**Background**

Small machine shops, repair shops and training workshops turn round and hexagonal work on manual lathes. They need a hand-operated, self-centring three-jaw lathe chuck of the 200 mm size, tightened with a chuck key. One chuck should hold bars, rings and discs, because few of these shops keep several. It is a middle-priced product. We expect to sell 4,000 a year.

**Goals**

- Hold bars of 5 to 75 mm, rings by bores of 70 to 180 mm, and discs of 70 to 180 mm by their outside.
- Let 55 mm bar pass through into the spindle.
- Grip with at least 7 kN at each jaw for 80 N m on the key, whether freshly greased or not.
- Run a ground test bar true within 0.08 mm.
- Keep its setting when the key is taken out.
- Let the turner oil the chuck, and take the jaws out for cleaning, without removing it from the lathe.

**Constraints**

- The body is 200 mm in diameter, to match the lathe's adapter plate. The plate has a flat seat, a central spigot 165 mm across and less than 5 mm high, and three M10 screws from behind on a 180 mm circle.
- No more than 135 mm from the plate's seat to the front of the jaws.
- No more than 16 kg, so that one person can lift it.
- Speeds up to 1,800 rpm, in chips and cutting fluid.
- It must survive 250 N m put in once with a workshop's own longer tool.
- Keys and mounting screws come with the chuck.
- We are a maker of machine-tool accessories. We have turning, milling, broaching, heat treatment, sheet-metal work, welding and surface finishing, and grinders for flats, cylinders and circular arcs. Foundries, forges, moulders and fastener dealers supply us.

**Design reasoning**

### What the grip asks of the mechanism

Bars of 5 to 75 mm need 35 mm of travel at each jaw. All three jaws must move together and stay put without the key. The total grip is 21 kN, and friction will eat most of the key's work, so the drive needs a high ratio.

At 1,800 rpm a jaw of about 0.68 kg, with its centre 76 mm out, pulls outward with 0.68 × 0.076 × 188² = 1.8 kN. That leaves 5.2 kN on a bar gripped with 7 kN.

### One spiral for three jaws

Sliding wedge bars are accurate and stiff. At a 20 degree slope, 35 mm of jaw travel needs 35 / tan 20° = 96 mm of bar travel. A bar that always covers a 22 mm jaw is then 118 mm long and sweeps 214 mm, but the chord 70 mm from the axis is only 143 mm. The jaws would have to be unhooked and reset for each size.

A ring with a flat spiral has no such limit, because the jaw teeth pass through it one after another. I choose this scroll, turned by bevel pinions from the rim.

The pitch is 9 mm, with a 4.4 mm rib making three turns between radii of 50 and 77 mm. A 12 mm pitch would leave 2.25 turns, and at times only two teeth in mesh. A 6 mm pitch would thin the rib to about 2.9 mm and raise its bending stress by some 70%, even with four teeth sharing. At 9 mm, three teeth of each jaw bear over the whole range asked for.

The lead angle is steepest at the rib's inner edge: atan(9 / (2π × 47.8)) = 1.7 degrees. Greased steel holds to about 5.7 degrees, so the setting stays.

### Teeth for a spiral that changes its curve

The spiral flattens as it grows, so a jaw tooth can't match it everywhere. The teeth are crescents. Their round flank is R46, tighter than the rib's innermost hollow face at about R48.5. Their hollow flank is R80, flatter than its outermost round face at about R78.5. Each tooth bears in a band near its middle and never on its corners. The band is narrow, which stresses the roots locally.

The teeth of the three master jaws are offset by a third of a pitch, so the noses lie on one circle. One, two and three dots pair each master with its slot.

### The gears in the rim

The pinion has nine teeth and the scroll 57, a ratio of 6.3. Ten teeth would give 5.7, and too little grip on poor grease. A 14-tooth pinion of the same module would be 39.5 mm across its tooth tips at the pitch circle instead of 27 mm. It would cut the ratio to 4.1, and the grip with it. The pinion's pilot is 13.5 mm thick and its neck 19 mm, so that the tooth gaps run out above them.

With so few teeth, a 20 degree pressure angle would undercut the pinion: the limit is 2 × 0.8 / sin² 20° = 13.7 teeth. At 30 degrees it is 6.4.

Three pinions give three places for the key. At 250 N m the tooth force is 250 / 0.0108 = 23.1 kN, which pushes the pinion outward with 23.1 × tan 30° × sin 9° = 2.1 kN. Spinning adds about 0.4 kN. A screwed pin from the rear stands in a groove of each pinion and holds it. The adapter plate covers the pin's head, so it can't back out.

### Jaws that turn round

One-piece jaws would be stiffer, but crescent teeth work only one way round, so discs would need a second set of three. I split each jaw into a master and a top jaw that can be turned end for end. The cross tenon lies midway between the screws.

The noses take bars. Two curved risers, 27 and 56 mm behind the nose, take rings, or discs when reversed.

Tongue and tenon have the ISO 3442 widths, 7.94 and 12.7 mm. The standard's 44.4 mm screw spacing would put the inner 15 mm counterbore through the first riser, so the screws stand 56 mm apart.

### A body that resists tipping

Work held at the very front of the noses acts 70 mm ahead of the spiral. Ribs in the slots take this moment. A 5 mm bar leaves only some 51 mm of guide, so the pressure at a rib's end is 6 × 7,000 × 70 / 51² / 2 / 3.2 = 177 MPa. In the overload, at 41 kN a jaw, the rib's root there bends to about 310 MPa, more than common grey iron bears. The body is ductile iron.

The 65 mm bore leaves a 14.5 mm hub wall, which carries the scroll, the pinions' pilots and the cover screws. The space round the gears stays empty to save weight, and the cover is a 4.4 mm plate with a collar behind the scroll.

### Making 4,000 a year

- **Body and cover:** sand cast and turned. The body's hub and register are turned in one chucking, so they share an axis. The slots run out at the rim for the cutter, which also lets the jaws out.
- **Scroll:** a forged 42CrMo4 ring. Our grinders can't follow a spiral, so the flanks are finish-milled and only their skin is induction hardened. The tough core holds the shape. The bore is ground to 0.015 mm play on its own hub.
- **Pinions:** turned from 16MnCr5 bar, broached, milled and case hardened, with ground journals.
- **Masters and top jaws:** also 16MnCr5, milled, case hardened and ground. The round flanks are arcs, so we can grind them. Each master is ground to 0.015 mm play in its own slot, and stays with that body.
- **Retaining pins:** cold headed from 23MnB4, with rolled threads.
- **Key:** 42CrMo4 shank and crossbar, hardened and blackened.

Cap screws, the hexagon keys and a press-in ball oiler are bought. The oiler feeds the spiral from the front face.

### Putting it together

1. Press in the oiler.
2. Lower the greased scroll over the hub from behind.
3. Push in the pinions from the rim, then screw in their pins.
4. Fit the cover. Its collar is notched to pass the pilots.
5. Wind the masters into their own slots in dot order, screw on the top jaws, clamp them on a ring, and grind noses and risers about the spindle's axis.
6. Press the crossbar through the key shank.

For cleaning, the key winds the jaws off the spiral, and the turner pulls them out through the rim. They go back in dot order.

### Check against the brief

The stronger steels and body ribs called for below have still to be worked out, and the model that follows doesn't have them. They hold up its release.

- **Bars, rings and discs:** met. The noses take about 3 to 88 mm, the risers bores of about 57 to 200 mm, and the reversed jaws discs of about 63 to 200 mm.
- **55 mm bar:** met, with a 65 mm bore.
- **7 kN a jaw at 80 N m:** open, as the margin on poor grease rests on an estimate. Freshly greased, the nine-tooth pinions need about 42.3 N m, where ten teeth would need 47 N m. On poor grease ten teeth would just miss, at about 6.7 kN, and nine give 6.7 × 10 / 9 = 7.4 kN. That is only 6% over, so the chuck must be tested on both greases. Two hands give only some 45 N m on a 170 mm crossbar, so this one is 170 × 80 / 45 = 302 mm long. It turns 157 mm from the spindle's axis. Whether that clears the headstock has to be tried on the shops' lathes, and the shank may have to grow.
- **Run-out of 0.08 mm:** not shown yet, to be tested. Clearances of 0.03 mm at the hub, 0.03 mm at the guides and 0.02 mm at the jaw joint would already add up to 0.08 mm. The unground spiral adds its own error away from the diameter trued. Scroll and masters are therefore ground to 0.015 mm play in their own body, which leaves the spiral 0.08 − 0.015 − 0.015 − 0.02 = 0.03 mm, to be measured. The recess's play on the adapter plate's spigot comes out of that too, and its fit has still to be set.
- **Setting stays:** met, at 1.7 degrees.
- **Oiling and cleaning on the lathe:** met.
- **Adapter plate and 200 mm body:** met, with a 200 mm body, a 165 mm recess 5 mm deep and three M10 threads on a 180 mm circle.
- **135 mm length:** met, 75 + 6 + 39 = 120 mm.
- **16 kg:** met, about 14.1 kg.
- **1,800 rpm:** to be tested by spinning.
- **250 N m once:** missed when freshly greased. Each jaw then sees about 250 / 42.3 × 7 = 41 kN, and I estimate that the spiral's root gives way near 194 N m, with the jaw teeth close behind. Ten-tooth pinions would only raise that to 215 N m. On poor grease both should last to about 315 N m. The rib ends will be marked, and the gear flanks may be. Scroll and masters need steels 250 / 194 = 1.3 times as strong at the root. The grades, the gear teeth and the pinions' slim pilots have to be worked out, then proved at 250 N m in a freshly greased chuck, as 1.3 leaves nothing over. Milling will cost more. The body's ribs bend to about 310 MPa, and ductile iron 600-3 yields near 370 MPa. But their ends also shear at 6 × 41,000 × 70 / 51² / 2 / 11 = 301 MPa, above its shear yield of about 0.58 × 370 = 215 MPa. Thicker ribs or a stronger iron must be worked out too.
- **Keys and screws supplied:** met, with a 6 mm hexagon key for the jaw screws and an 8 mm one for the M10 mounting screws.
- **Middle price:** not costed. The cost at 4,000 a year, stronger steels included, must be known before release.

One trade-off remains. Soft jaws bought to ISO 3442 don't fit the screw spacing.

Running in chips and cutting fluid is unproven. There are no rubber seals, so fluid can enter along the slots, and fine chips with it. A trial must show how long grease and grip last, and wipers for the slots have to be worked out if that is too short.

design.py (build123d, millimetres) builds the pieces and their assembly, and ends with product, the parts list, where each made piece names the folder of its shop programs. Its other words: bodies: what moves as one, the first standing still; joins: how the copies of a body hold; joints: a tree, each at 0 in the pose drawn; stops: copies that meet at the end of a range; couples: gears, screws, belts and cables; order: each copy with the way it comes from, and how far; show: about six seconds of the product at work; stands: false if it is held, hung or bolted down; mounted: what a wall, door or bench holds; comes_out: pulls right out; beside: lies by the product; part_of: the larger machine; carries: the load of its use; yearly: how many are made in a year; spec: the ratings, loads, sizes and flows of such a product.

FILE: design.py
"""Self-centring three-jaw scroll chuck, 200 mm, with reversible top jaws, key and mounting screws.

Body, scroll and cover share one frame: z is the spindle's axis, z = 0 the chuck's face, slot 1 lies along +x.
A jaw's x runs outward from the gripping nose. A pinion's x runs outward from the chuck's axis.
"""
from math import acos, asin, atan, cos, degrees, pi, radians, sin, tan

from build123d import *


# Body
BODY_D, BODY_H, BORE_D = 200, 75, 65
RIM_CHAMFER, EDGE, BREAK = 1.5, 0.5, 0.3
JAW_ANGLES, PINION_ANGLES = (0, 120, 240), (60, 180, 300)
SLOT_W, CHANNEL_W, SLOT_DEPTH = 22, 22.5, 29  # the jaw fits the slot over the ribs, and clears the channel under them
GUIDE_GAP, GUIDE_TOP, GUIDE_BOTTOM = 14, -6, -17  # the ribs take the jaws' tipping moment
ROOM_D, ROOM_Z, HUB_D, HUB_Z, HUB_CHAMFER = 161, -23, 94, -60, 1  # room for the scroll
HUB_FOOT_D, HUB_FOOT_Z = 94.6, -26  # keeps the cutter of the floor off the turned journal
RECESS_D, RECESS_DEPTH = 165, 5
MOUNT_PCD, MOUNT_THREAD = 180, 18
WELL_D, WELL_DEPTH, OILER_R, OILER_ANGLE = 20, 1, 76, -57  # shallow well round the oiler
OILER_D, OILER_H, OILER_BALL_D = 6, 6, 4  # GB/T 1155 press-in ball oiler in a reamed hole
OIL_HOLE_D = 4  # leads onto the spiral
DOT_D, DOT_PITCH, DOTS_R = 2.5, 4, 92  # one, two and three dots pair each slot with its master, in winding order

# Fits and holes
PLAY, PRESS = 0.06, 0.03  # pinions and the scroll's end float; crossbar and oiler
TRUE_PLAY, JOINT_PLAY = 0.015, 0.02  # the fits that centre the work: hub and guides, ground to their own body; tongue and tenon
ROOT_R = 0.5  # in the corners of scroll, pinion, jaw teeth and cross slot
TAP_DRILL = {6: 5, 8: 6.8, 10: 8.5}
TAP_ROOM = 4  # drilled beyond a blind thread

# Spiral: tangent arcs of 60 degrees about the corners of a hexagon whose perimeter is the pitch
PITCH, RIB_W, RIB_START, RIB_ARCS = 9, 4.4, 50, 18
SCROLL_D, SCROLL_FLOOR, SCROLL_BACK = 159.6, -27, -42.5
LAND_D, RELIEF_Z = 106, -37

# Straight bevel gears, sized at a pitch circle between toe and heel
MODULE, PINION_TEETH, SCROLL_TEETH, PRESSURE_ANGLE = 2.5, 9, 57, radians(30)
RATIO = SCROLL_TEETH / PINION_TEETH
GEAR_R, PITCH_R = MODULE * SCROLL_TEETH / 2, MODULE * PINION_TEETH / 2
PINION_TIP, PINION_FOOT = PITCH_R + 0.9 * MODULE, PITCH_R - 0.6 * MODULE  # ends of the involute; all four from the pinion's axis
SCROLL_TIP, SCROLL_ROOT = PITCH_R - 0.8 * MODULE, PITCH_R + 1.03 * MODULE
BACKLASH = 0.45  # the flanks aren't ground after hardening
TOE, HEEL = 57, 80

# Pinion, with a socket for the 12 mm square key
PINION_Z, HEAD_D, HEAD_CHAMFER = -50, 30, 1
SQUARE, SOCKET_PLAY, SOCKET_DEPTH = 12, 0.15, 15  # play and depth
SOCKET_DRILL, SOCKET_DRILL_DEPTH = 12.5, 17  # chip room for the broach
PILOT_D, PILOT_END, PILOT_FLOOR, HEAD_BORE_DEPTH = 13.5, 38, 36, 22  # the tooth gaps run out above pilot and neck
TEETH_D, NECK_D, HEAD_X, GROOVE_D, GROOVE_W = 29.6, 19, 84, 23, 4.8

# Retaining pin, M6 with a dog point; the adapter plate covers its head, so it can't back out
PIN_R, PIN_SUNK = 91, 2.3
PIN_HEAD_D, PIN_HEAD_H, PIN_THREAD, PIN_TIP_D, PIN_LENGTH = 9, 2, 6.5, 4.5, 10.7
PIN_SLOT_W, PIN_SLOT_DEPTH, PIN_SEAT_D, PIN_RUNOUT, PIN_RELIEF_D = 1.2, 1.1, 10, 1, 6.6
PINION_GROOVES = ((HEEL, HEAD_X - HEEL, NECK_D), (PIN_R - GROOVE_W / 2, GROOVE_W, GROOVE_D))  # start, width, root

# Back cover
COVER_D, COVER_BORE, COVER_BACK, COVER_FRONT = 160.6, 66, -69.7, -65.3
COLLAR_D, COLLAR_BORE, COLLAR_Z = 108, 94.2, SCROLL_BACK - 0.1
NOTCH_W, NOTCH_Z = 16, -58
COVER_PCD, COVER_THREAD, COVER_SEAT_D, COVER_SEAT_Z, COVER_HOLE_D = 82, 15, 11, -63.3, 6.6

# Jaws
JAW_L, JAW_W, NOSE_W, BEVEL = 86, SLOT_W - TRUE_PLAY, 4, radians(30)
TRUING_R, TRUING_CUT, NOSE_LEAN = 10, 0.3, 0.04  # noses ground under load: hollow, and closer in front by what the jaws tip
JOINT_Z = 6  # top of the master jaws
SCREW_X = (15, JAW_L - 15)
TENON_W, TENON_H, TENON_L, CROSS_SLOT_DEPTH = 12.7, 5, 18, 6  # ISO 3442 width only: that standard's jaws have closer screws
TONGUE_W, TONGUE_H, TONGUE_L, TONGUE_GROOVE = 7.94, 3, 44, 3.5  # ISO 3442 width
RUNOUT_W, RUNOUT_DEPTH = 2.5, 0.5  # for the grinding wheel, beside tenon and tongue
LEVELS = (39, 27.5, 16)
RISERS = ((27, 32), (56, 60))  # crown from the nose, radius
UNDERCUT_W, UNDERCUT_DEPTH, RISER_FOOT, STEP_CHAMFER = 4, 1.5, 0.4, 0.8
LANDS, LAND_R, LAND_H = (43, 73), 70, 0.3  # each step is ground as far as this arc, and lies lower beyond it
GRIP_W, GRIP_DEPTH, GRIP_DROPS = 1, 0.7, (3.5, 7, 10.8)  # grooves in the risers, below their top edge; the last lies at the foot
SERRATION_W, SERRATION_DEPTH, SERRATION_Z = 1.5, 1, range(5, 32, 4)
SEAT_D, SEAT_DEPTH, SCREW_HOLE_D = 15, 8.5, 9  # for ISO 4762 M8
MASTER_INSET, MASTER_NECK, GROOVE_R = 2, 12.5, 1
GUIDE_Z, GUIDE_W = (GUIDE_TOP + GUIDE_BOTTOM) / 2, GUIDE_TOP - GUIDE_BOTTOM + TRUE_PLAY  # the masters' grooves
MASTER_ROOT, MASTER_TIP, MASTER_THREAD = -22, -26.5, 20  # the wheel runs out between the spiral's top and the teeth's root
FIRST_TOOTH, JAW_TEETH, TOOTH_W = 5, (9, 9, 8), 4.4  # from end to end, so that three teeth bear on the largest bar too
HOLLOW_R, ROUND_R = 80, 46  # flanks that clear the spiral's outermost and innermost turn
LEAD = PITCH / (2 * pi)  # the flanks' centres stand so far aside

# Chuck key, for two hands (some 80 N m; it bears 100), and hexagon keys
KEY_D, KEY_L, KEY_SQUARE_L, KEY_CORNER_D, KEY_CHAMFER = 20, 85, 14, 16, 1.5
BAR_D, BAR_L, BAR_Z, BAR_CHAMFER = 10, 302, 14, 1
ARM_D, BAND_L = 9.9, 16  # the arms slip through the shank, and only the band between them is tight
HEX_KEYS = {6: (96, 38), 8: (108, 44)}  # ISO 2936, long and short arm: for the jaw screws and the mounting screws

CHUCK_TURN, NOSE_R = 14, 15.5
SHUT_R = NOSE_W / 2 * tan(BEVEL)  # the noses meet
OPEN_R = 44
FREE_R = RIB_START + PITCH * (RIB_ARCS / 6 - 1 / 2 - 2 / 3) - FIRST_TOOTH  # jaw C leaves the spiral and pulls out; B and A follow
SCROLL_TURN = (RIB_START - NOSE_R - FIRST_TOOTH - PITCH / 2) % PITCH * 360 / PITCH

UP = (Align.CENTER, Align.CENTER, Align.MIN)
DOWN = (Align.CENTER, Align.CENTER, Align.MAX)


def polar(radius, angle):
    return Vector(radius * cos(radians(angle)), radius * sin(radians(angle)))


def spiral_arc(n, offset=0):
    """Centre, radius and start angle of the rib's n-th arc, offset outward from its middle line."""
    side = PITCH / 6
    return polar(side, 60 * n + 120), RIB_START + side * (n + 0.5) + offset, 60 * n


def tooth_places(number):
    """Each master's teeth stand a third of a pitch further out than those of the one before."""
    return [FIRST_TOOTH + PITCH * (n + (number - 1) / 3) for n in range(JAW_TEETH[number - 1])]


def dot_places(number, middle):
    return [middle + DOT_PITCH * (n - (number - 1) / 2) for n in range(number)]


def jaw_outline(inset=0):
    """Plan of a jaw, both ends bevelled to 120 degrees."""
    run = (JAW_W - NOSE_W) / 2 * tan(BEVEL)
    side = [(inset, NOSE_W / 2), (inset + run, JAW_W / 2), (JAW_L - inset - run, JAW_W / 2), (JAW_L - inset, NOSE_W / 2)]
    return [(x, -y) for x, y in side] + side[::-1]


def pinion_gap():
    """Involute tooth gap with a round root: x across, y from the pinion's axis."""
    base = PITCH_R * cos(PRESSURE_ANGLE)
    half = pi / (2 * PINION_TEETH) - tan(PRESSURE_ANGLE) + PRESSURE_ANGLE
    first, last = (tan(acos(base / radius)) for radius in (PINION_FOOT, PINION_TIP + 0.2))
    rolls = [first + (last - first) * n / 6 for n in range(7)]
    flank = [polar(base / cos(atan(t)), 90 - degrees(half + t - atan(t))) for t in rolls]
    with BuildSketch() as gap:
        with BuildLine():
            TangentArc(flank[0], (-flank[0].X, flank[0].Y), tangent=-polar(1, 90 - degrees(half + first)))
            side = [Spline(flank), Line(flank[-1], (0, PINION_TIP + MODULE))]
            mirror(side, Plane.YZ)
        make_face()
    return gap.face()


def scroll_gap():
    """Straight-flanked tooth gap with a round root: x across, y from the pinion's axis."""
    def half(y):
        return pi * MODULE / 4 + BACKLASH / 2 - (y - PITCH_R) * tan(PRESSURE_ANGLE)

    foot, mouth = SCROLL_ROOT - half(SCROLL_ROOT) * cos(PRESSURE_ANGLE), SCROLL_TIP - 0.2
    with BuildSketch() as gap:
        with BuildLine():
            ThreePointArc((-half(foot), foot), (0, SCROLL_ROOT), (half(foot), foot))
            Polyline((half(foot), foot), (half(mouth), mouth), (-half(mouth), mouth), (-half(foot), foot))
        make_face()
    return gap.face()


def tapered(gap, outer):
    """A gap drawn along x, shrinking toward the apex of the pitch cones at the origin."""
    return loft([Plane.YZ.offset(x) * scale(gap, x / GEAR_R, about=(0, 0, 0)) for x in (TOE - 1, outer + 1)], ruled=True)


def tapped_hole(size, depth):
    """Blind thread from z = 0 downward, with the tap drill's hole below it."""
    with BuildPart() as hole:
        Cylinder(size / 2, depth, align=DOWN)
        Cylinder(TAP_DRILL[size] / 2, depth + TAP_ROOM, align=DOWN)
    return hole.part


def body_section():
    rim, bore, room, hub, recess = BODY_D / 2, BORE_D / 2, ROOM_D / 2, HUB_D / 2, RECESS_D / 2
    back, floor, foot = -BODY_H, RECESS_DEPTH - BODY_H, HUB_FOOT_D / 2
    return [(bore + 1, 0), (rim - RIM_CHAMFER, 0), (rim, -RIM_CHAMFER), (rim, back + 1), (rim - 1, back),
            (recess + EDGE, back), (recess, back + EDGE), (recess, floor), (room, floor), (room, ROOM_Z),
            (foot, ROOM_Z), (foot, HUB_FOOT_Z), (hub, HUB_FOOT_Z), (hub, HUB_Z + HUB_CHAMFER), (hub - HUB_CHAMFER, HUB_Z),
            (bore, HUB_Z), (bore, -1)]


def make_body():
    mount_hole, cover_hole = tapped_hole(10, MOUNT_THREAD), tapped_hole(6, COVER_THREAD)
    with BuildPart() as body:
        with BuildSketch(Plane.XZ):
            Polygon(*body_section(), align=None)
        revolve(axis=Axis.Z)
        for number, angle in enumerate(JAW_ANGLES, 1):
            with BuildSketch(Plane.YZ.rotated((0, 0, angle))) as slot:  # guide slot with a rib on each wall
                for width, depth in ((SLOT_W, -GUIDE_TOP), (GUIDE_GAP, SLOT_DEPTH)):
                    Rectangle(width, depth, align=(Align.CENTER, Align.MAX))
                with Locations((0, GUIDE_BOTTOM)):
                    Rectangle(CHANNEL_W, SLOT_DEPTH + GUIDE_BOTTOM, align=(Align.CENTER, Align.MAX))
                chamfer(slot.vertices().sort_by_distance((0, GUIDE_Z))[:4], EDGE)
            extrude(amount=BODY_D / 2, mode=Mode.SUBTRACT)
            with Locations([Rot(Z=angle) * Pos(x, 0, -SLOT_DEPTH) for x in dot_places(number, DOTS_R)]):
                Cone(0, DOT_D / 2, DOT_D / 2, align=DOWN, mode=Mode.SUBTRACT)
            for tool, circle, z in ((mount_hole, MOUNT_PCD, -BODY_H), (cover_hole, COVER_PCD, HUB_Z)):
                with Locations(Pos(polar(circle / 2, angle)) * Pos(Z=z) * Rot(X=180)):
                    add(tool, mode=Mode.SUBTRACT)
        for angle in PINION_ANGLES:
            with Locations(Rot(Z=angle) * Pos(BODY_D / 2, 0, PINION_Z) * Rot(Y=90)):
                Cylinder(HEAD_D / 2, HEAD_BORE_DEPTH, align=DOWN, mode=Mode.SUBTRACT)
                Cylinder(PILOT_D / 2, BODY_D / 2 - PILOT_FLOOR, align=DOWN, mode=Mode.SUBTRACT)
            with Locations(Rot(Z=angle) * Pos(PIN_R, 0, -BODY_H)):
                Cylinder(PIN_SEAT_D / 2, PIN_SUNK, align=UP, mode=Mode.SUBTRACT)
                Cylinder(PIN_RELIEF_D / 2, PIN_SUNK + PIN_RUNOUT, align=UP, mode=Mode.SUBTRACT)
                Cylinder(6 / 2, BODY_H + PINION_Z, align=UP, mode=Mode.SUBTRACT)
        with Locations(polar(OILER_R, OILER_ANGLE)):
            Cylinder(WELL_D / 2, WELL_DEPTH, align=DOWN, mode=Mode.SUBTRACT)
            Cone(WELL_D / 2, WELL_D / 2 + EDGE, EDGE, align=DOWN, mode=Mode.SUBTRACT)
            Cylinder(OILER_D / 2, WELL_DEPTH + OILER_H + 1, align=DOWN, mode=Mode.SUBTRACT)
            Cylinder(OIL_HOLE_D / 2, -ROOM_Z, align=DOWN, mode=Mode.SUBTRACT)
    return body.part


def scroll_tip_z(radius):
    return PINION_Z + SCROLL_TIP * radius / GEAR_R


def make_scroll():
    bore, rim, land = (HUB_D + TRUE_PLAY) / 2, SCROLL_D / 2, LAND_D / 2
    gap = Pos(Z=PINION_Z) * tapered(scroll_gap(), rim)
    with BuildPart() as scroll:
        with BuildSketch(Plane.XZ) as section:
            Polygon((bore, SCROLL_FLOOR), (rim, SCROLL_FLOOR), (rim, scroll_tip_z(rim)), (TOE, scroll_tip_z(TOE)), (TOE, RELIEF_Z),
                    (land, RELIEF_Z), (land, SCROLL_BACK), (bore, SCROLL_BACK), align=None)
            fillet(section.vertices().filter_by_position(Axis.Y, RELIEF_Z, RELIEF_Z), ROOT_R)
        revolve(axis=Axis.Z)
        with BuildSketch(Plane.XY.offset(SCROLL_FLOOR)):  # no wheel here follows a spiral: the flanks are finish-milled and only their skin is hardened
            with BuildLine():
                inner, outer = ([CenterArc(*spiral_arc(n, side * RIB_W / 2), 60) for n in range(RIB_ARCS)] for side in (-1, 1))
                TangentArc(outer[-1] @ 1, inner[-1] @ 1, tangent=outer[-1] % 1)
                TangentArc(inner[0] @ 0, outer[0] @ 0, tangent=-(inner[0] % 0))
            make_face()
        extrude(amount=ROOM_Z - PLAY - SCROLL_FLOOR, dir=(0, 0, 1))
        fillet(scroll.edges().filter_by_position(Axis.Z, SCROLL_FLOOR, SCROLL_FLOOR).filter_by(lambda edge: not edge.is_closed), ROOT_R)
        with PolarLocations(0, SCROLL_TEETH):
            add(gap, mode=Mode.SUBTRACT)
    return scroll.part


def pinion_outline():
    """(x, radius) from the pilot's end to the head's, without neck and groove."""
    pilot, head, end = (PILOT_D - PLAY) / 2, (HEAD_D - PLAY) / 2, BODY_D / 2
    slope = PINION_TIP / GEAR_R
    return [(PILOT_END, pilot - 1), (PILOT_END + 1, pilot), (TOE, pilot), (TOE, TOE * slope), (TEETH_D / 2 / slope, TEETH_D / 2),
            (HEAD_X, TEETH_D / 2), (HEAD_X, head), (end - HEAD_CHAMFER, head), (end, head - HEAD_CHAMFER)]


def make_pinion():
    gap = tapered(pinion_gap(), HEEL)
    with BuildPart() as pinion:
        with BuildSketch() as section:
            Polygon((PILOT_END, 0), *pinion_outline(), (BODY_D / 2, 0), align=None)
            fillet(section.vertices().sort_by_distance((TOE, PILOT_D / 2))[0], ROOT_R)
            for x, width, root in PINION_GROOVES:
                with Locations((x, root / 2)):
                    RectangleRounded(width, HEAD_D, ROOT_R, align=Align.MIN, mode=Mode.SUBTRACT)
        revolve(axis=Axis.X)
        with Locations([Rot(X=360 * n / PINION_TEETH) for n in range(PINION_TEETH)]):
            add(gap, mode=Mode.SUBTRACT)
        with BuildSketch(Plane.YZ.offset(BODY_D / 2)):
            RectangleRounded(SQUARE + SOCKET_PLAY, SQUARE + SOCKET_PLAY, ROOT_R)
        extrude(amount=-SOCKET_DEPTH, mode=Mode.SUBTRACT)
        with Locations(Plane.YZ.offset(BODY_D / 2)):
            Hole(SOCKET_DRILL / 2, SOCKET_DRILL_DEPTH)
    return pinion.part


def pin_section():
    head, tip = PIN_HEAD_D / 2, PIN_TIP_D / 2
    return [(0, -PIN_LENGTH), (tip, -PIN_LENGTH), (tip, -PIN_THREAD - EDGE), (6 / 2, -PIN_THREAD), (6 / 2, 0),
            (head, 0), (head, PIN_HEAD_H - EDGE), (head - EDGE, PIN_HEAD_H), (0, PIN_HEAD_H)]


def make_retaining_pin():
    with BuildPart() as pin:
        with BuildSketch(Plane.XZ):
            Polygon(*pin_section(), align=None)
        revolve(axis=Axis.Z)
        with Locations((0, 0, PIN_HEAD_H)):
            Box(PIN_HEAD_D, PIN_SLOT_W, PIN_SLOT_DEPTH, align=DOWN, mode=Mode.SUBTRACT)
    return pin.part


def make_cover():
    with BuildPart() as cover:
        with BuildSketch(Plane.XZ):  # the collar backs the scroll
            Polygon((COVER_BORE / 2, COVER_BACK), (COVER_D / 2, COVER_BACK), (COVER_D / 2, COVER_FRONT), (COLLAR_D / 2, COVER_FRONT),
                    (COLLAR_D / 2, COLLAR_Z), (COLLAR_BORE / 2, COLLAR_Z), (COLLAR_BORE / 2, HUB_Z), (COVER_BORE / 2, HUB_Z), align=None)
        revolve(axis=Axis.Z)
        with Locations([Rot(Z=angle) * Pos(COLLAR_D / 2, 0, NOTCH_Z) for angle in PINION_ANGLES]):
            Box(2 * NOTCH_W, NOTCH_W, COLLAR_Z - NOTCH_Z, align=UP, mode=Mode.SUBTRACT)
        with Locations([Rot(Z=angle) * Pos(COVER_PCD / 2, 0, COVER_BACK) * Rot(X=180) for angle in JAW_ANGLES]):
            CounterBoreHole(COVER_HOLE_D / 2, COVER_SEAT_D / 2, COVER_SEAT_Z - COVER_BACK, HUB_Z - COVER_BACK)
    return cover.part


def make_master_jaw(number):
    thread = tapped_hole(8, MASTER_THREAD)
    with BuildPart() as jaw:
        with BuildSketch(Plane.XY.offset(MASTER_ROOT)):
            Polygon(*jaw_outline(MASTER_INSET), align=None)
        extrude(amount=JOINT_Z - MASTER_ROOT)
        with BuildSketch(Plane.XY.offset(MASTER_TIP)):  # crescent teeth: the round flanks are ground as arcs; the hollow ones stay milled
            for x in tooth_places(number):
                with BuildSketch(mode=Mode.PRIVATE) as tooth:
                    Polygon(*jaw_outline(MASTER_INSET), align=None)
                    with Locations((x + TOOTH_W / 2 - ROUND_R, LEAD)):
                        Circle(ROUND_R, mode=Mode.INTERSECT)
                    with Locations((x - TOOTH_W / 2 - HOLLOW_R, LEAD)):
                        Circle(HOLLOW_R, mode=Mode.SUBTRACT)
                add(tooth.sketch)
        extrude(amount=MASTER_ROOT - MASTER_TIP)
        fillet(jaw.edges().filter_by(GeomType.CIRCLE).group_by(Axis.Z)[-1], ROOT_R)
        with BuildSketch(Plane.YZ):  # guide grooves with round corners and broken edges
            with Locations((0, GUIDE_Z)), GridLocations(JAW_W, 0, 2, 1):
                RectangleRounded(JAW_W - MASTER_NECK, GUIDE_W, GROOVE_R)
                with GridLocations(0, GUIDE_W, 1, 2):
                    RegularPolygon(BREAK, 4)
        extrude(amount=JAW_L, mode=Mode.SUBTRACT)
        with Locations([Pos(x, 0, GUIDE_Z) * Rot(X=turn) * Pos(Z=MASTER_NECK / 2) for x in dot_places(number, JAW_L / 2) for turn in (-90, 90)]):
            Cone(0, DOT_D / 2, DOT_D / 2, align=DOWN, mode=Mode.SUBTRACT)
        with Locations((JAW_L / 2, 0, JOINT_Z)):
            Box(TENON_W - JOINT_PLAY, TENON_L, TENON_H, align=UP)
            chamfer(jaw.edges().group_by(Axis.Z)[-1].filter_by(Axis.Y), EDGE)
            with GridLocations(TENON_W - JOINT_PLAY + RUNOUT_W, 0, 2, 1):
                Box(RUNOUT_W, JAW_W, RUNOUT_DEPTH, align=DOWN, mode=Mode.SUBTRACT)
        with Locations((JAW_L / 2, 0, JOINT_Z - TONGUE_GROOVE)):
            Box(JAW_L, TONGUE_W, TONGUE_GROOVE + TENON_H, align=UP, mode=Mode.SUBTRACT)
        with Locations([(x, 0, JOINT_Z) for x in SCREW_X]):
            add(thread, mode=Mode.SUBTRACT)
            Cylinder(SCREW_HOLE_D / 2, TONGUE_GROOVE, align=DOWN, mode=Mode.SUBTRACT)
    return jaw.part

def make_top_jaw():
    with BuildPart() as jaw:
        with BuildSketch():
            Polygon(*jaw_outline(), align=None)
        extrude(amount=LEVELS[0])
        for (crown, radius), land, top, step in zip(RISERS, LANDS, LEVELS, LEVELS[1:]):
            centre = Axis((crown - radius, 0, 0), (0, 0, 1))
            with BuildSketch(Plane.XZ):  # step, undercut at its riser's foot, and gripping grooves
                with Locations((crown, step)):
                    Rectangle(JAW_L, LEVELS[0], align=Align.MIN)
                with Locations((crown + RISER_FOOT, step)):
                    Rectangle(UNDERCUT_W, UNDERCUT_DEPTH, align=(Align.MIN, Align.MAX))
                with Locations([(crown, top - drop) for drop in GRIP_DROPS]):
                    Rectangle(2 * GRIP_DEPTH, GRIP_W)
            cut = revolve(axis=centre, revolution_arc=90, mode=Mode.PRIVATE)
            add(cut.rotate(centre, -45), mode=Mode.SUBTRACT)
            with Locations((land + LAND_R, 0, step)):
                Cylinder(LAND_R, LAND_H, align=DOWN, mode=Mode.SUBTRACT)
            with BuildSketch(Plane.YZ.offset(crown)):  # chamfers along the step
                with Locations((0, step)), GridLocations(JAW_W, 0, 2, 1):
                    RegularPolygon(STEP_CHAMFER, 4)
            extrude(amount=JAW_L, mode=Mode.SUBTRACT)
        with Locations((TRUING_CUT - TRUING_R, 0, 0)):
            Cone(TRUING_R, TRUING_R - NOSE_LEAN, LEVELS[0], rotation=(0, 0, 180), align=UP, mode=Mode.SUBTRACT)
        with Locations([(0, 0, z) for z in SERRATION_Z]):
            Box(2 * SERRATION_DEPTH, JAW_W, SERRATION_W, mode=Mode.SUBTRACT)
        with Locations((JAW_L / 2, 0, 0)):
            Box(TONGUE_L, TONGUE_W - JOINT_PLAY, TONGUE_H, align=DOWN)
        chamfer(jaw.edges().group_by(Axis.Z)[0].filter_by(Axis.X), EDGE)
        with BuildSketch():
            with Locations((JAW_L / 2, 0)), GridLocations(0, TONGUE_W - JOINT_PLAY + RUNOUT_W, 1, 2):
                RectangleRounded(TONGUE_L + 2, RUNOUT_W, 1)
        extrude(amount=RUNOUT_DEPTH, mode=Mode.SUBTRACT)
        with BuildSketch(Plane.XZ):  # cross slot
            with Locations((JAW_L / 2, 0)):
                RectangleRounded(TENON_W, 2 * CROSS_SLOT_DEPTH, ROOT_R)
        extrude(amount=JAW_W, both=True, mode=Mode.SUBTRACT)
        with Locations((SCREW_X[0], 0, LEVELS[0]), (SCREW_X[1], 0, LEVELS[2])):
            CounterBoreHole(SCREW_HOLE_D / 2, SEAT_D / 2, SEAT_DEPTH)
    return jaw.part


def key_section():
    shank, corner, shoulder = KEY_D / 2, KEY_CORNER_D / 2, KEY_L - KEY_SQUARE_L
    return [(0, 0), (shank - KEY_CHAMFER, 0), (shank, KEY_CHAMFER), (shank, shoulder - 3), (corner, shoulder - 1),
            (corner, KEY_L - 2.5), (corner - 2.5, KEY_L), (0, KEY_L)]


def make_key_shank():
    with BuildPart() as key:
        with BuildSketch(Plane.XZ):
            Polygon(*key_section(), align=None)
        revolve(axis=Axis.Z)
        for plane in (Plane.XZ, Plane.YZ):  # square drive, rounded at its root
            with BuildSketch(plane):
                with Locations((0, KEY_L - KEY_SQUARE_L - 1)), GridLocations(SQUARE + KEY_D, 0, 2, 1):
                    RectangleRounded(KEY_D, KEY_L, 1, align=(Align.CENTER, Align.MIN))
            extrude(amount=KEY_D, both=True, mode=Mode.SUBTRACT)
        with Locations((0, 0, BAR_Z)):
            Cylinder(BAR_D / 2, KEY_D + 2, rotation=(0, 90, 0), mode=Mode.SUBTRACT)
    return key.part


def make_crossbar():
    with BuildPart() as bar:
        Cylinder(ARM_D / 2, BAR_L)
        chamfer(bar.edges().filter_by(GeomType.CIRCLE), BAR_CHAMFER)
        Cylinder((BAR_D + PRESS) / 2, BAND_L)
    return bar.part


def make_cap_screw(size, length):
    """ISO 4762."""
    head, socket = {6: (10, 5), 8: (13, 6), 10: (16, 8)}[size]
    with BuildPart() as screw:
        Cylinder(head / 2, size, align=UP)
        Cylinder(size / 2, length, align=DOWN)
        rims = screw.edges().filter_by(GeomType.CIRCLE).sort_by(Axis.Z)
        chamfer([rims[0], rims[-1]], 0.6)
        with BuildSketch(Plane.XY.offset(size)):
            RegularPolygon(socket / 2, 6, major_radius=False)
        extrude(amount=-0.55 * size, mode=Mode.SUBTRACT)
    return screw.part


def make_oiler():
    with BuildPart() as oiler:
        Cylinder((OILER_D + PRESS) / 2, OILER_H, align=DOWN)
        Hole(OILER_BALL_D / 2)
    return oiler.part


def make_oiler_ball():
    with BuildPart() as ball:
        Sphere(OILER_BALL_D / 2)
    return ball.part


def make_hex_key(width):
    long, short = (arm - width / 2 for arm in HEX_KEYS[width])
    with BuildPart() as key:
        with BuildLine():
            FilletPolyline((0, 0), (0, long), (-short, long), radius=1.5 * width)
        with BuildSketch(Plane.XZ):
            RegularPolygon(width / 2, 6, major_radius=False)
        sweep()
    return key.part


CHUCK = Pos(Z=BODY_D / 2) * Rot(X=90) * Rot(Z=CHUCK_TURN)
SLOTS = [CHUCK * Rot(Z=angle) for angle in JAW_ANGLES]
JAWS = [slot * Pos(X=NOSE_R) for slot in SLOTS]
PINIONS = [CHUCK * Rot(Z=angle) * Pos(Z=PINION_Z) for angle in PINION_ANGLES]
OILER = CHUCK * Pos(polar(OILER_R, OILER_ANGLE)) * Pos(Z=-WELL_DEPTH)
KIT = Pos(150, -130, 0) * Rot(Z=25)
LEAN = 7
KEY = KIT * Pos(Z=KEY_D / 2) * Rot(Y=degrees(asin((KEY_D - ARM_D) / (BAR_L - 2 * BAR_CHAMFER)))) * Rot(X=-90)

if __name__ == "__main__":
    pinion, pin, top_jaw = make_pinion(), make_retaining_pin(), make_top_jaw()
    long_screw, short_screw = make_cap_screw(8, 45), make_cap_screw(8, 20)
    cover_screw, mounting_screw = make_cap_screw(6, 16), make_cap_screw(10, 25)
    assembly = Compound(children=[
        CHUCK * make_body(),  # Body-1
        CHUCK * Rot(Z=SCROLL_TURN) * make_scroll(),  # Scroll-1
        *[place * Rot(X=-RATIO * SCROLL_TURN) * pinion for place in PINIONS],  # Pinion
        *[place * Pos(PIN_R, 0, PIN_SUNK - BODY_H - PINION_Z) * Rot(X=180) * pin for place in PINIONS],  # Retaining pin
        CHUCK * make_cover(),  # Back cover-1
        *[slot * Pos(COVER_PCD / 2, 0, COVER_SEAT_Z) * Rot(X=180) * cover_screw for slot in SLOTS],  # Cover screw
        JAWS[0] * make_master_jaw(1),  # Master jaw A-1
        JAWS[1] * make_master_jaw(2),  # Master jaw B-1
        JAWS[2] * make_master_jaw(3),  # Master jaw C-1
        *[jaw * Pos(Z=JOINT_Z) * top_jaw for jaw in JAWS],  # Top jaw
        *[jaw * Pos(SCREW_X[0], 0, JOINT_Z + LEVELS[0] - SEAT_DEPTH) * long_screw for jaw in JAWS],  # Long jaw screw
        *[jaw * Pos(SCREW_X[1], 0, JOINT_Z + LEVELS[2] - SEAT_DEPTH) * short_screw for jaw in JAWS],  # Short jaw screw
        OILER * make_oiler(),  # Oiler-1
        OILER * Pos(Z=-OILER_BALL_D / 2) * make_oiler_ball(),  # Oiler ball-1
        KEY * make_key_shank(),  # Key shank-1
        KEY * Pos(Z=BAR_Z) * Rot(Y=90) * make_crossbar(),  # Crossbar-1
        *[KIT * Pos(x, 70, 8 * cos(radians(LEAN))) * Rot(X=LEAN - 90) * mounting_screw for x in (40, 62, 84)],  # Mounting screw
        KIT * Pos(112, 30, 6 / 2) * make_hex_key(6),  # Hex key-1
        KIT * Pos(130, 30, 8 / 2) * make_hex_key(8),  # Large hex key-1
    ])


def spot(place, x=0, z=0):
    return list((place * Pos(x, 0, z)).position)


def way(place):
    return list(place.x_axis.direction)


def rear_thread(size, pitch, radius, angle, start, end):
    ends = [list(polar(radius, angle) + Vector(Z=depth - BODY_H)) for depth in (start, end)]
    return {"male": False, "d": size, "pitch": pitch, "from": ends[0], "to": ends[1]}


FRONT, BACK = [0, -1, 0], [0, 1, 0]
MASTERS = ["Master jaw A-1", "Master jaw B-1", "Master jaw C-1"]
TRAVEL = [SHUT_R - NOSE_R, FREE_R - NOSE_R]
KEY_DEGREES = 360 * RATIO / PITCH  # for each millimetre of the jaws
CASE_STEEL, ALLOY = "case-hardening steel 16MnCr5", "alloy steel 42CrMo4"
THREE = (1, 2, 3)

product = {
    "name": "Three-jaw scroll chuck, 200 mm, with two-piece jaws",
    "yearly": 4000,
    "pieces": {
        "Body": {"folder": "body", "material": "ductile iron", "finish": "steel",  # grade 600-3, bare machined iron
                 "threads": [rear_thread(6, 1, PIN_R, angle, PIN_SUNK + PIN_RUNOUT, BODY_H + PINION_Z - HEAD_D / 2) for angle in PINION_ANGLES]
                 + [rear_thread(10, 1.5, MOUNT_PCD / 2, angle, 0, MOUNT_THREAD) for angle in JAW_ANGLES]},
        "Scroll": {"folder": "scroll", "material": ALLOY, "finish": "steel"},
        "Pinion": {"folder": "pinion", "material": CASE_STEEL, "finish": "steel"},
        "Retaining pin": {"folder": "retaining_pin", "material": "bolt steel 23MnB4", "finish": "blackened steel",
                          "threads": [{"male": True, "d": 6, "pitch": 1, "from": [0, 0, -PIN_RUNOUT], "to": [0, 0, -PIN_THREAD]}]},
        "Back cover": {"folder": "back_cover", "material": "cast iron", "finish": "cast iron"},
        "Master jaw A": {"folder": "master_jaw_a", "material": CASE_STEEL, "finish": "steel"},
        "Master jaw B": {"folder": "master_jaw_b", "material": CASE_STEEL, "finish": "steel"},
        "Master jaw C": {"folder": "master_jaw_c", "material": CASE_STEEL, "finish": "steel"},
        "Top jaw": {"folder": "top_jaw", "material": CASE_STEEL, "finish": "steel"},
        "Key shank": {"folder": "key_shank", "material": ALLOY, "finish": "blackened steel"},
        "Crossbar": {"folder": "crossbar", "material": ALLOY, "finish": "blackened steel"},
        # All cap screws are class 12.9 and stay tight by their preload: 40 N m on the jaw screws.
        "Cover screw": {"bought": "ISO4762 M6x16", "finish": "blackened steel"},
        "Long jaw screw": {"bought": "ISO4762 M8x45", "finish": "blackened steel"},
        "Short jaw screw": {"bought": "ISO4762 M8x20", "finish": "blackened steel"},
        "Mounting screw": {"bought": "ISO4762 M10x25", "finish": "blackened steel"},
        "Oiler": {"bought": "press-in ball oiler GB/T 1155, 6 x 6", "material": "steel", "finish": "steel", "grams": 0.6},
        "Oiler ball": {"bought": "press-in ball oiler GB/T 1155, 6 x 6", "material": "steel", "finish": "blackened steel", "grams": 0.3},
        "Hex key": {"bought": "hexagon key ISO 2936, 6 mm", "material": "steel", "finish": "blackened steel", "grams": 30},
        "Large hex key": {"bought": "hexagon key ISO 2936, 8 mm", "material": "steel", "finish": "blackened steel", "grams": 60},
    },
    "bodies": {
        "body": ["Body-1"],
        "scroll": ["Scroll-1"],
        **{f"pinion {n}": [f"Pinion-{n}"] for n in THREE},
        **{f"jaw {n}": [MASTERS[n - 1], f"Top jaw-{n}", f"Long jaw screw-{n}", f"Short jaw screw-{n}"] for n in THREE},
    },
    "joins": [["Oiler-1", "Body-1", "press"], ["Crossbar-1", "Key shank-1", "press"]],
    "joints": [
        # Opening has no stop: the ranges end where jaw C comes free, and B and A each do so a third of a scroll turn later
        {"name": "pinion 1", "type": "hinge", "on": "body", "moves": "pinion 1", "at": spot(PINIONS[0], GEAR_R), "axis": way(PINIONS[0]),
         "range": [mm * KEY_DEGREES for mm in TRAVEL]},
        *[{"name": f"pinion {n}", "type": "hinge", "on": "body", "moves": f"pinion {n}", "at": spot(PINIONS[n - 1], GEAR_R),
           "axis": way(PINIONS[n - 1])} for n in (2, 3)],
        {"name": "scroll", "type": "hinge", "on": "body", "moves": "scroll", "at": spot(CHUCK, z=RELIEF_Z), "axis": FRONT},
        *[{"name": f"jaw {n}", "type": "slide", "on": "body", "moves": f"jaw {n}", "at": spot(jaw, JAW_L / 2, GUIDE_TOP), "axis": way(jaw),
           "range": TRAVEL, "comes_out": True} for n, jaw in zip(THREE, JAWS)],
    ],
    "couples": [
        {"follows": "scroll", "drive": "pinion 1", "ratio": -1 / RATIO, "between": ["Scroll-1", "Pinion-1"]},
        *[{"follows": f"pinion {n}", "drive": "scroll", "ratio": -RATIO, "between": [f"Pinion-{n}", "Scroll-1"]} for n in (2, 3)],
        *[{"follows": f"jaw {n}", "drive": "scroll", "ratio": -PITCH / 360, "between": [MASTERS[n - 1], "Scroll-1"]} for n in THREE],
    ],
    "stops": [{"joint": "pinion 1", "at": TRAVEL[0] * KEY_DEGREES, "between": ["Top jaw-1", "Top jaw-2"]}],
    "order": [
        {"put": ["Body-1"]},
        {"put": ["Oiler-1", "Oiler ball-1"], "from": FRONT, "travel": 20},
        *[{"put": [master], "from": way(jaw), "travel": 100} for master, jaw in zip(MASTERS, JAWS)],
        {"put": ["Scroll-1"], "from": BACK, "travel": 60},
        *[{"put": [f"Pinion-{n}"], "from": way(place), "travel": 70} for n, place in zip(THREE, PINIONS)],
        {"put": [f"Retaining pin-{n}" for n in THREE], "from": BACK, "travel": 20},
        {"put": ["Back cover-1"], "from": BACK, "travel": 40},
        {"put": [f"Cover screw-{n}" for n in THREE], "from": BACK, "travel": 35},
        {"put": [f"Top jaw-{n}" for n in THREE], "from": FRONT, "travel": 20},
        {"put": [f"{kind} jaw screw-{n}" for kind in ("Long", "Short") for n in THREE], "from": FRONT, "travel": 60},
        {"group": "key", "steps": [{"put": ["Key shank-1"]}, {"put": ["Crossbar-1"], "from": way(KEY), "travel": 170}]},
        {"put": ["@key"], "from": [0, 0, 1], "travel": 30},
        {"put": ["Hex key-1", "Large hex key-1", *[f"Mounting screw-{n}" for n in THREE]], "from": [0, 0, 1], "travel": 30},
    ],
    "show": [
        {"move": {"pinion 1": TRAVEL[0] * KEY_DEGREES}, "seconds": 1.5},
        {"move": {"pinion 1": (OPEN_R - NOSE_R) * KEY_DEGREES}, "seconds": 3},
        {"move": {"pinion 1": 0}, "seconds": 2},
    ],
    "stands": False,
    "mounted": ["Body-1"],
    "part_of": "lathe",
    "beside": ["Key shank-1", "Crossbar-1", "Hex key-1", "Large hex key-1", *[f"Mounting screw-{n}" for n in THREE]],
    "carries": [{"on": [f"Top jaw-{n}" for n in THREE], "newtons": 400}],
    "spec": {
        "grams": 14100,
        "mates": [["Body-1", "PCD 180"], ["Body-1", "M10"]],
        "work": [{"drive": "pinion 1", "by": "hand", "out": "jaw 1", "travel": 40.5, "newtons": 7000}],
        "loads": [{"joint": "pinion 1", "newton_metres": 250}],
    },
}
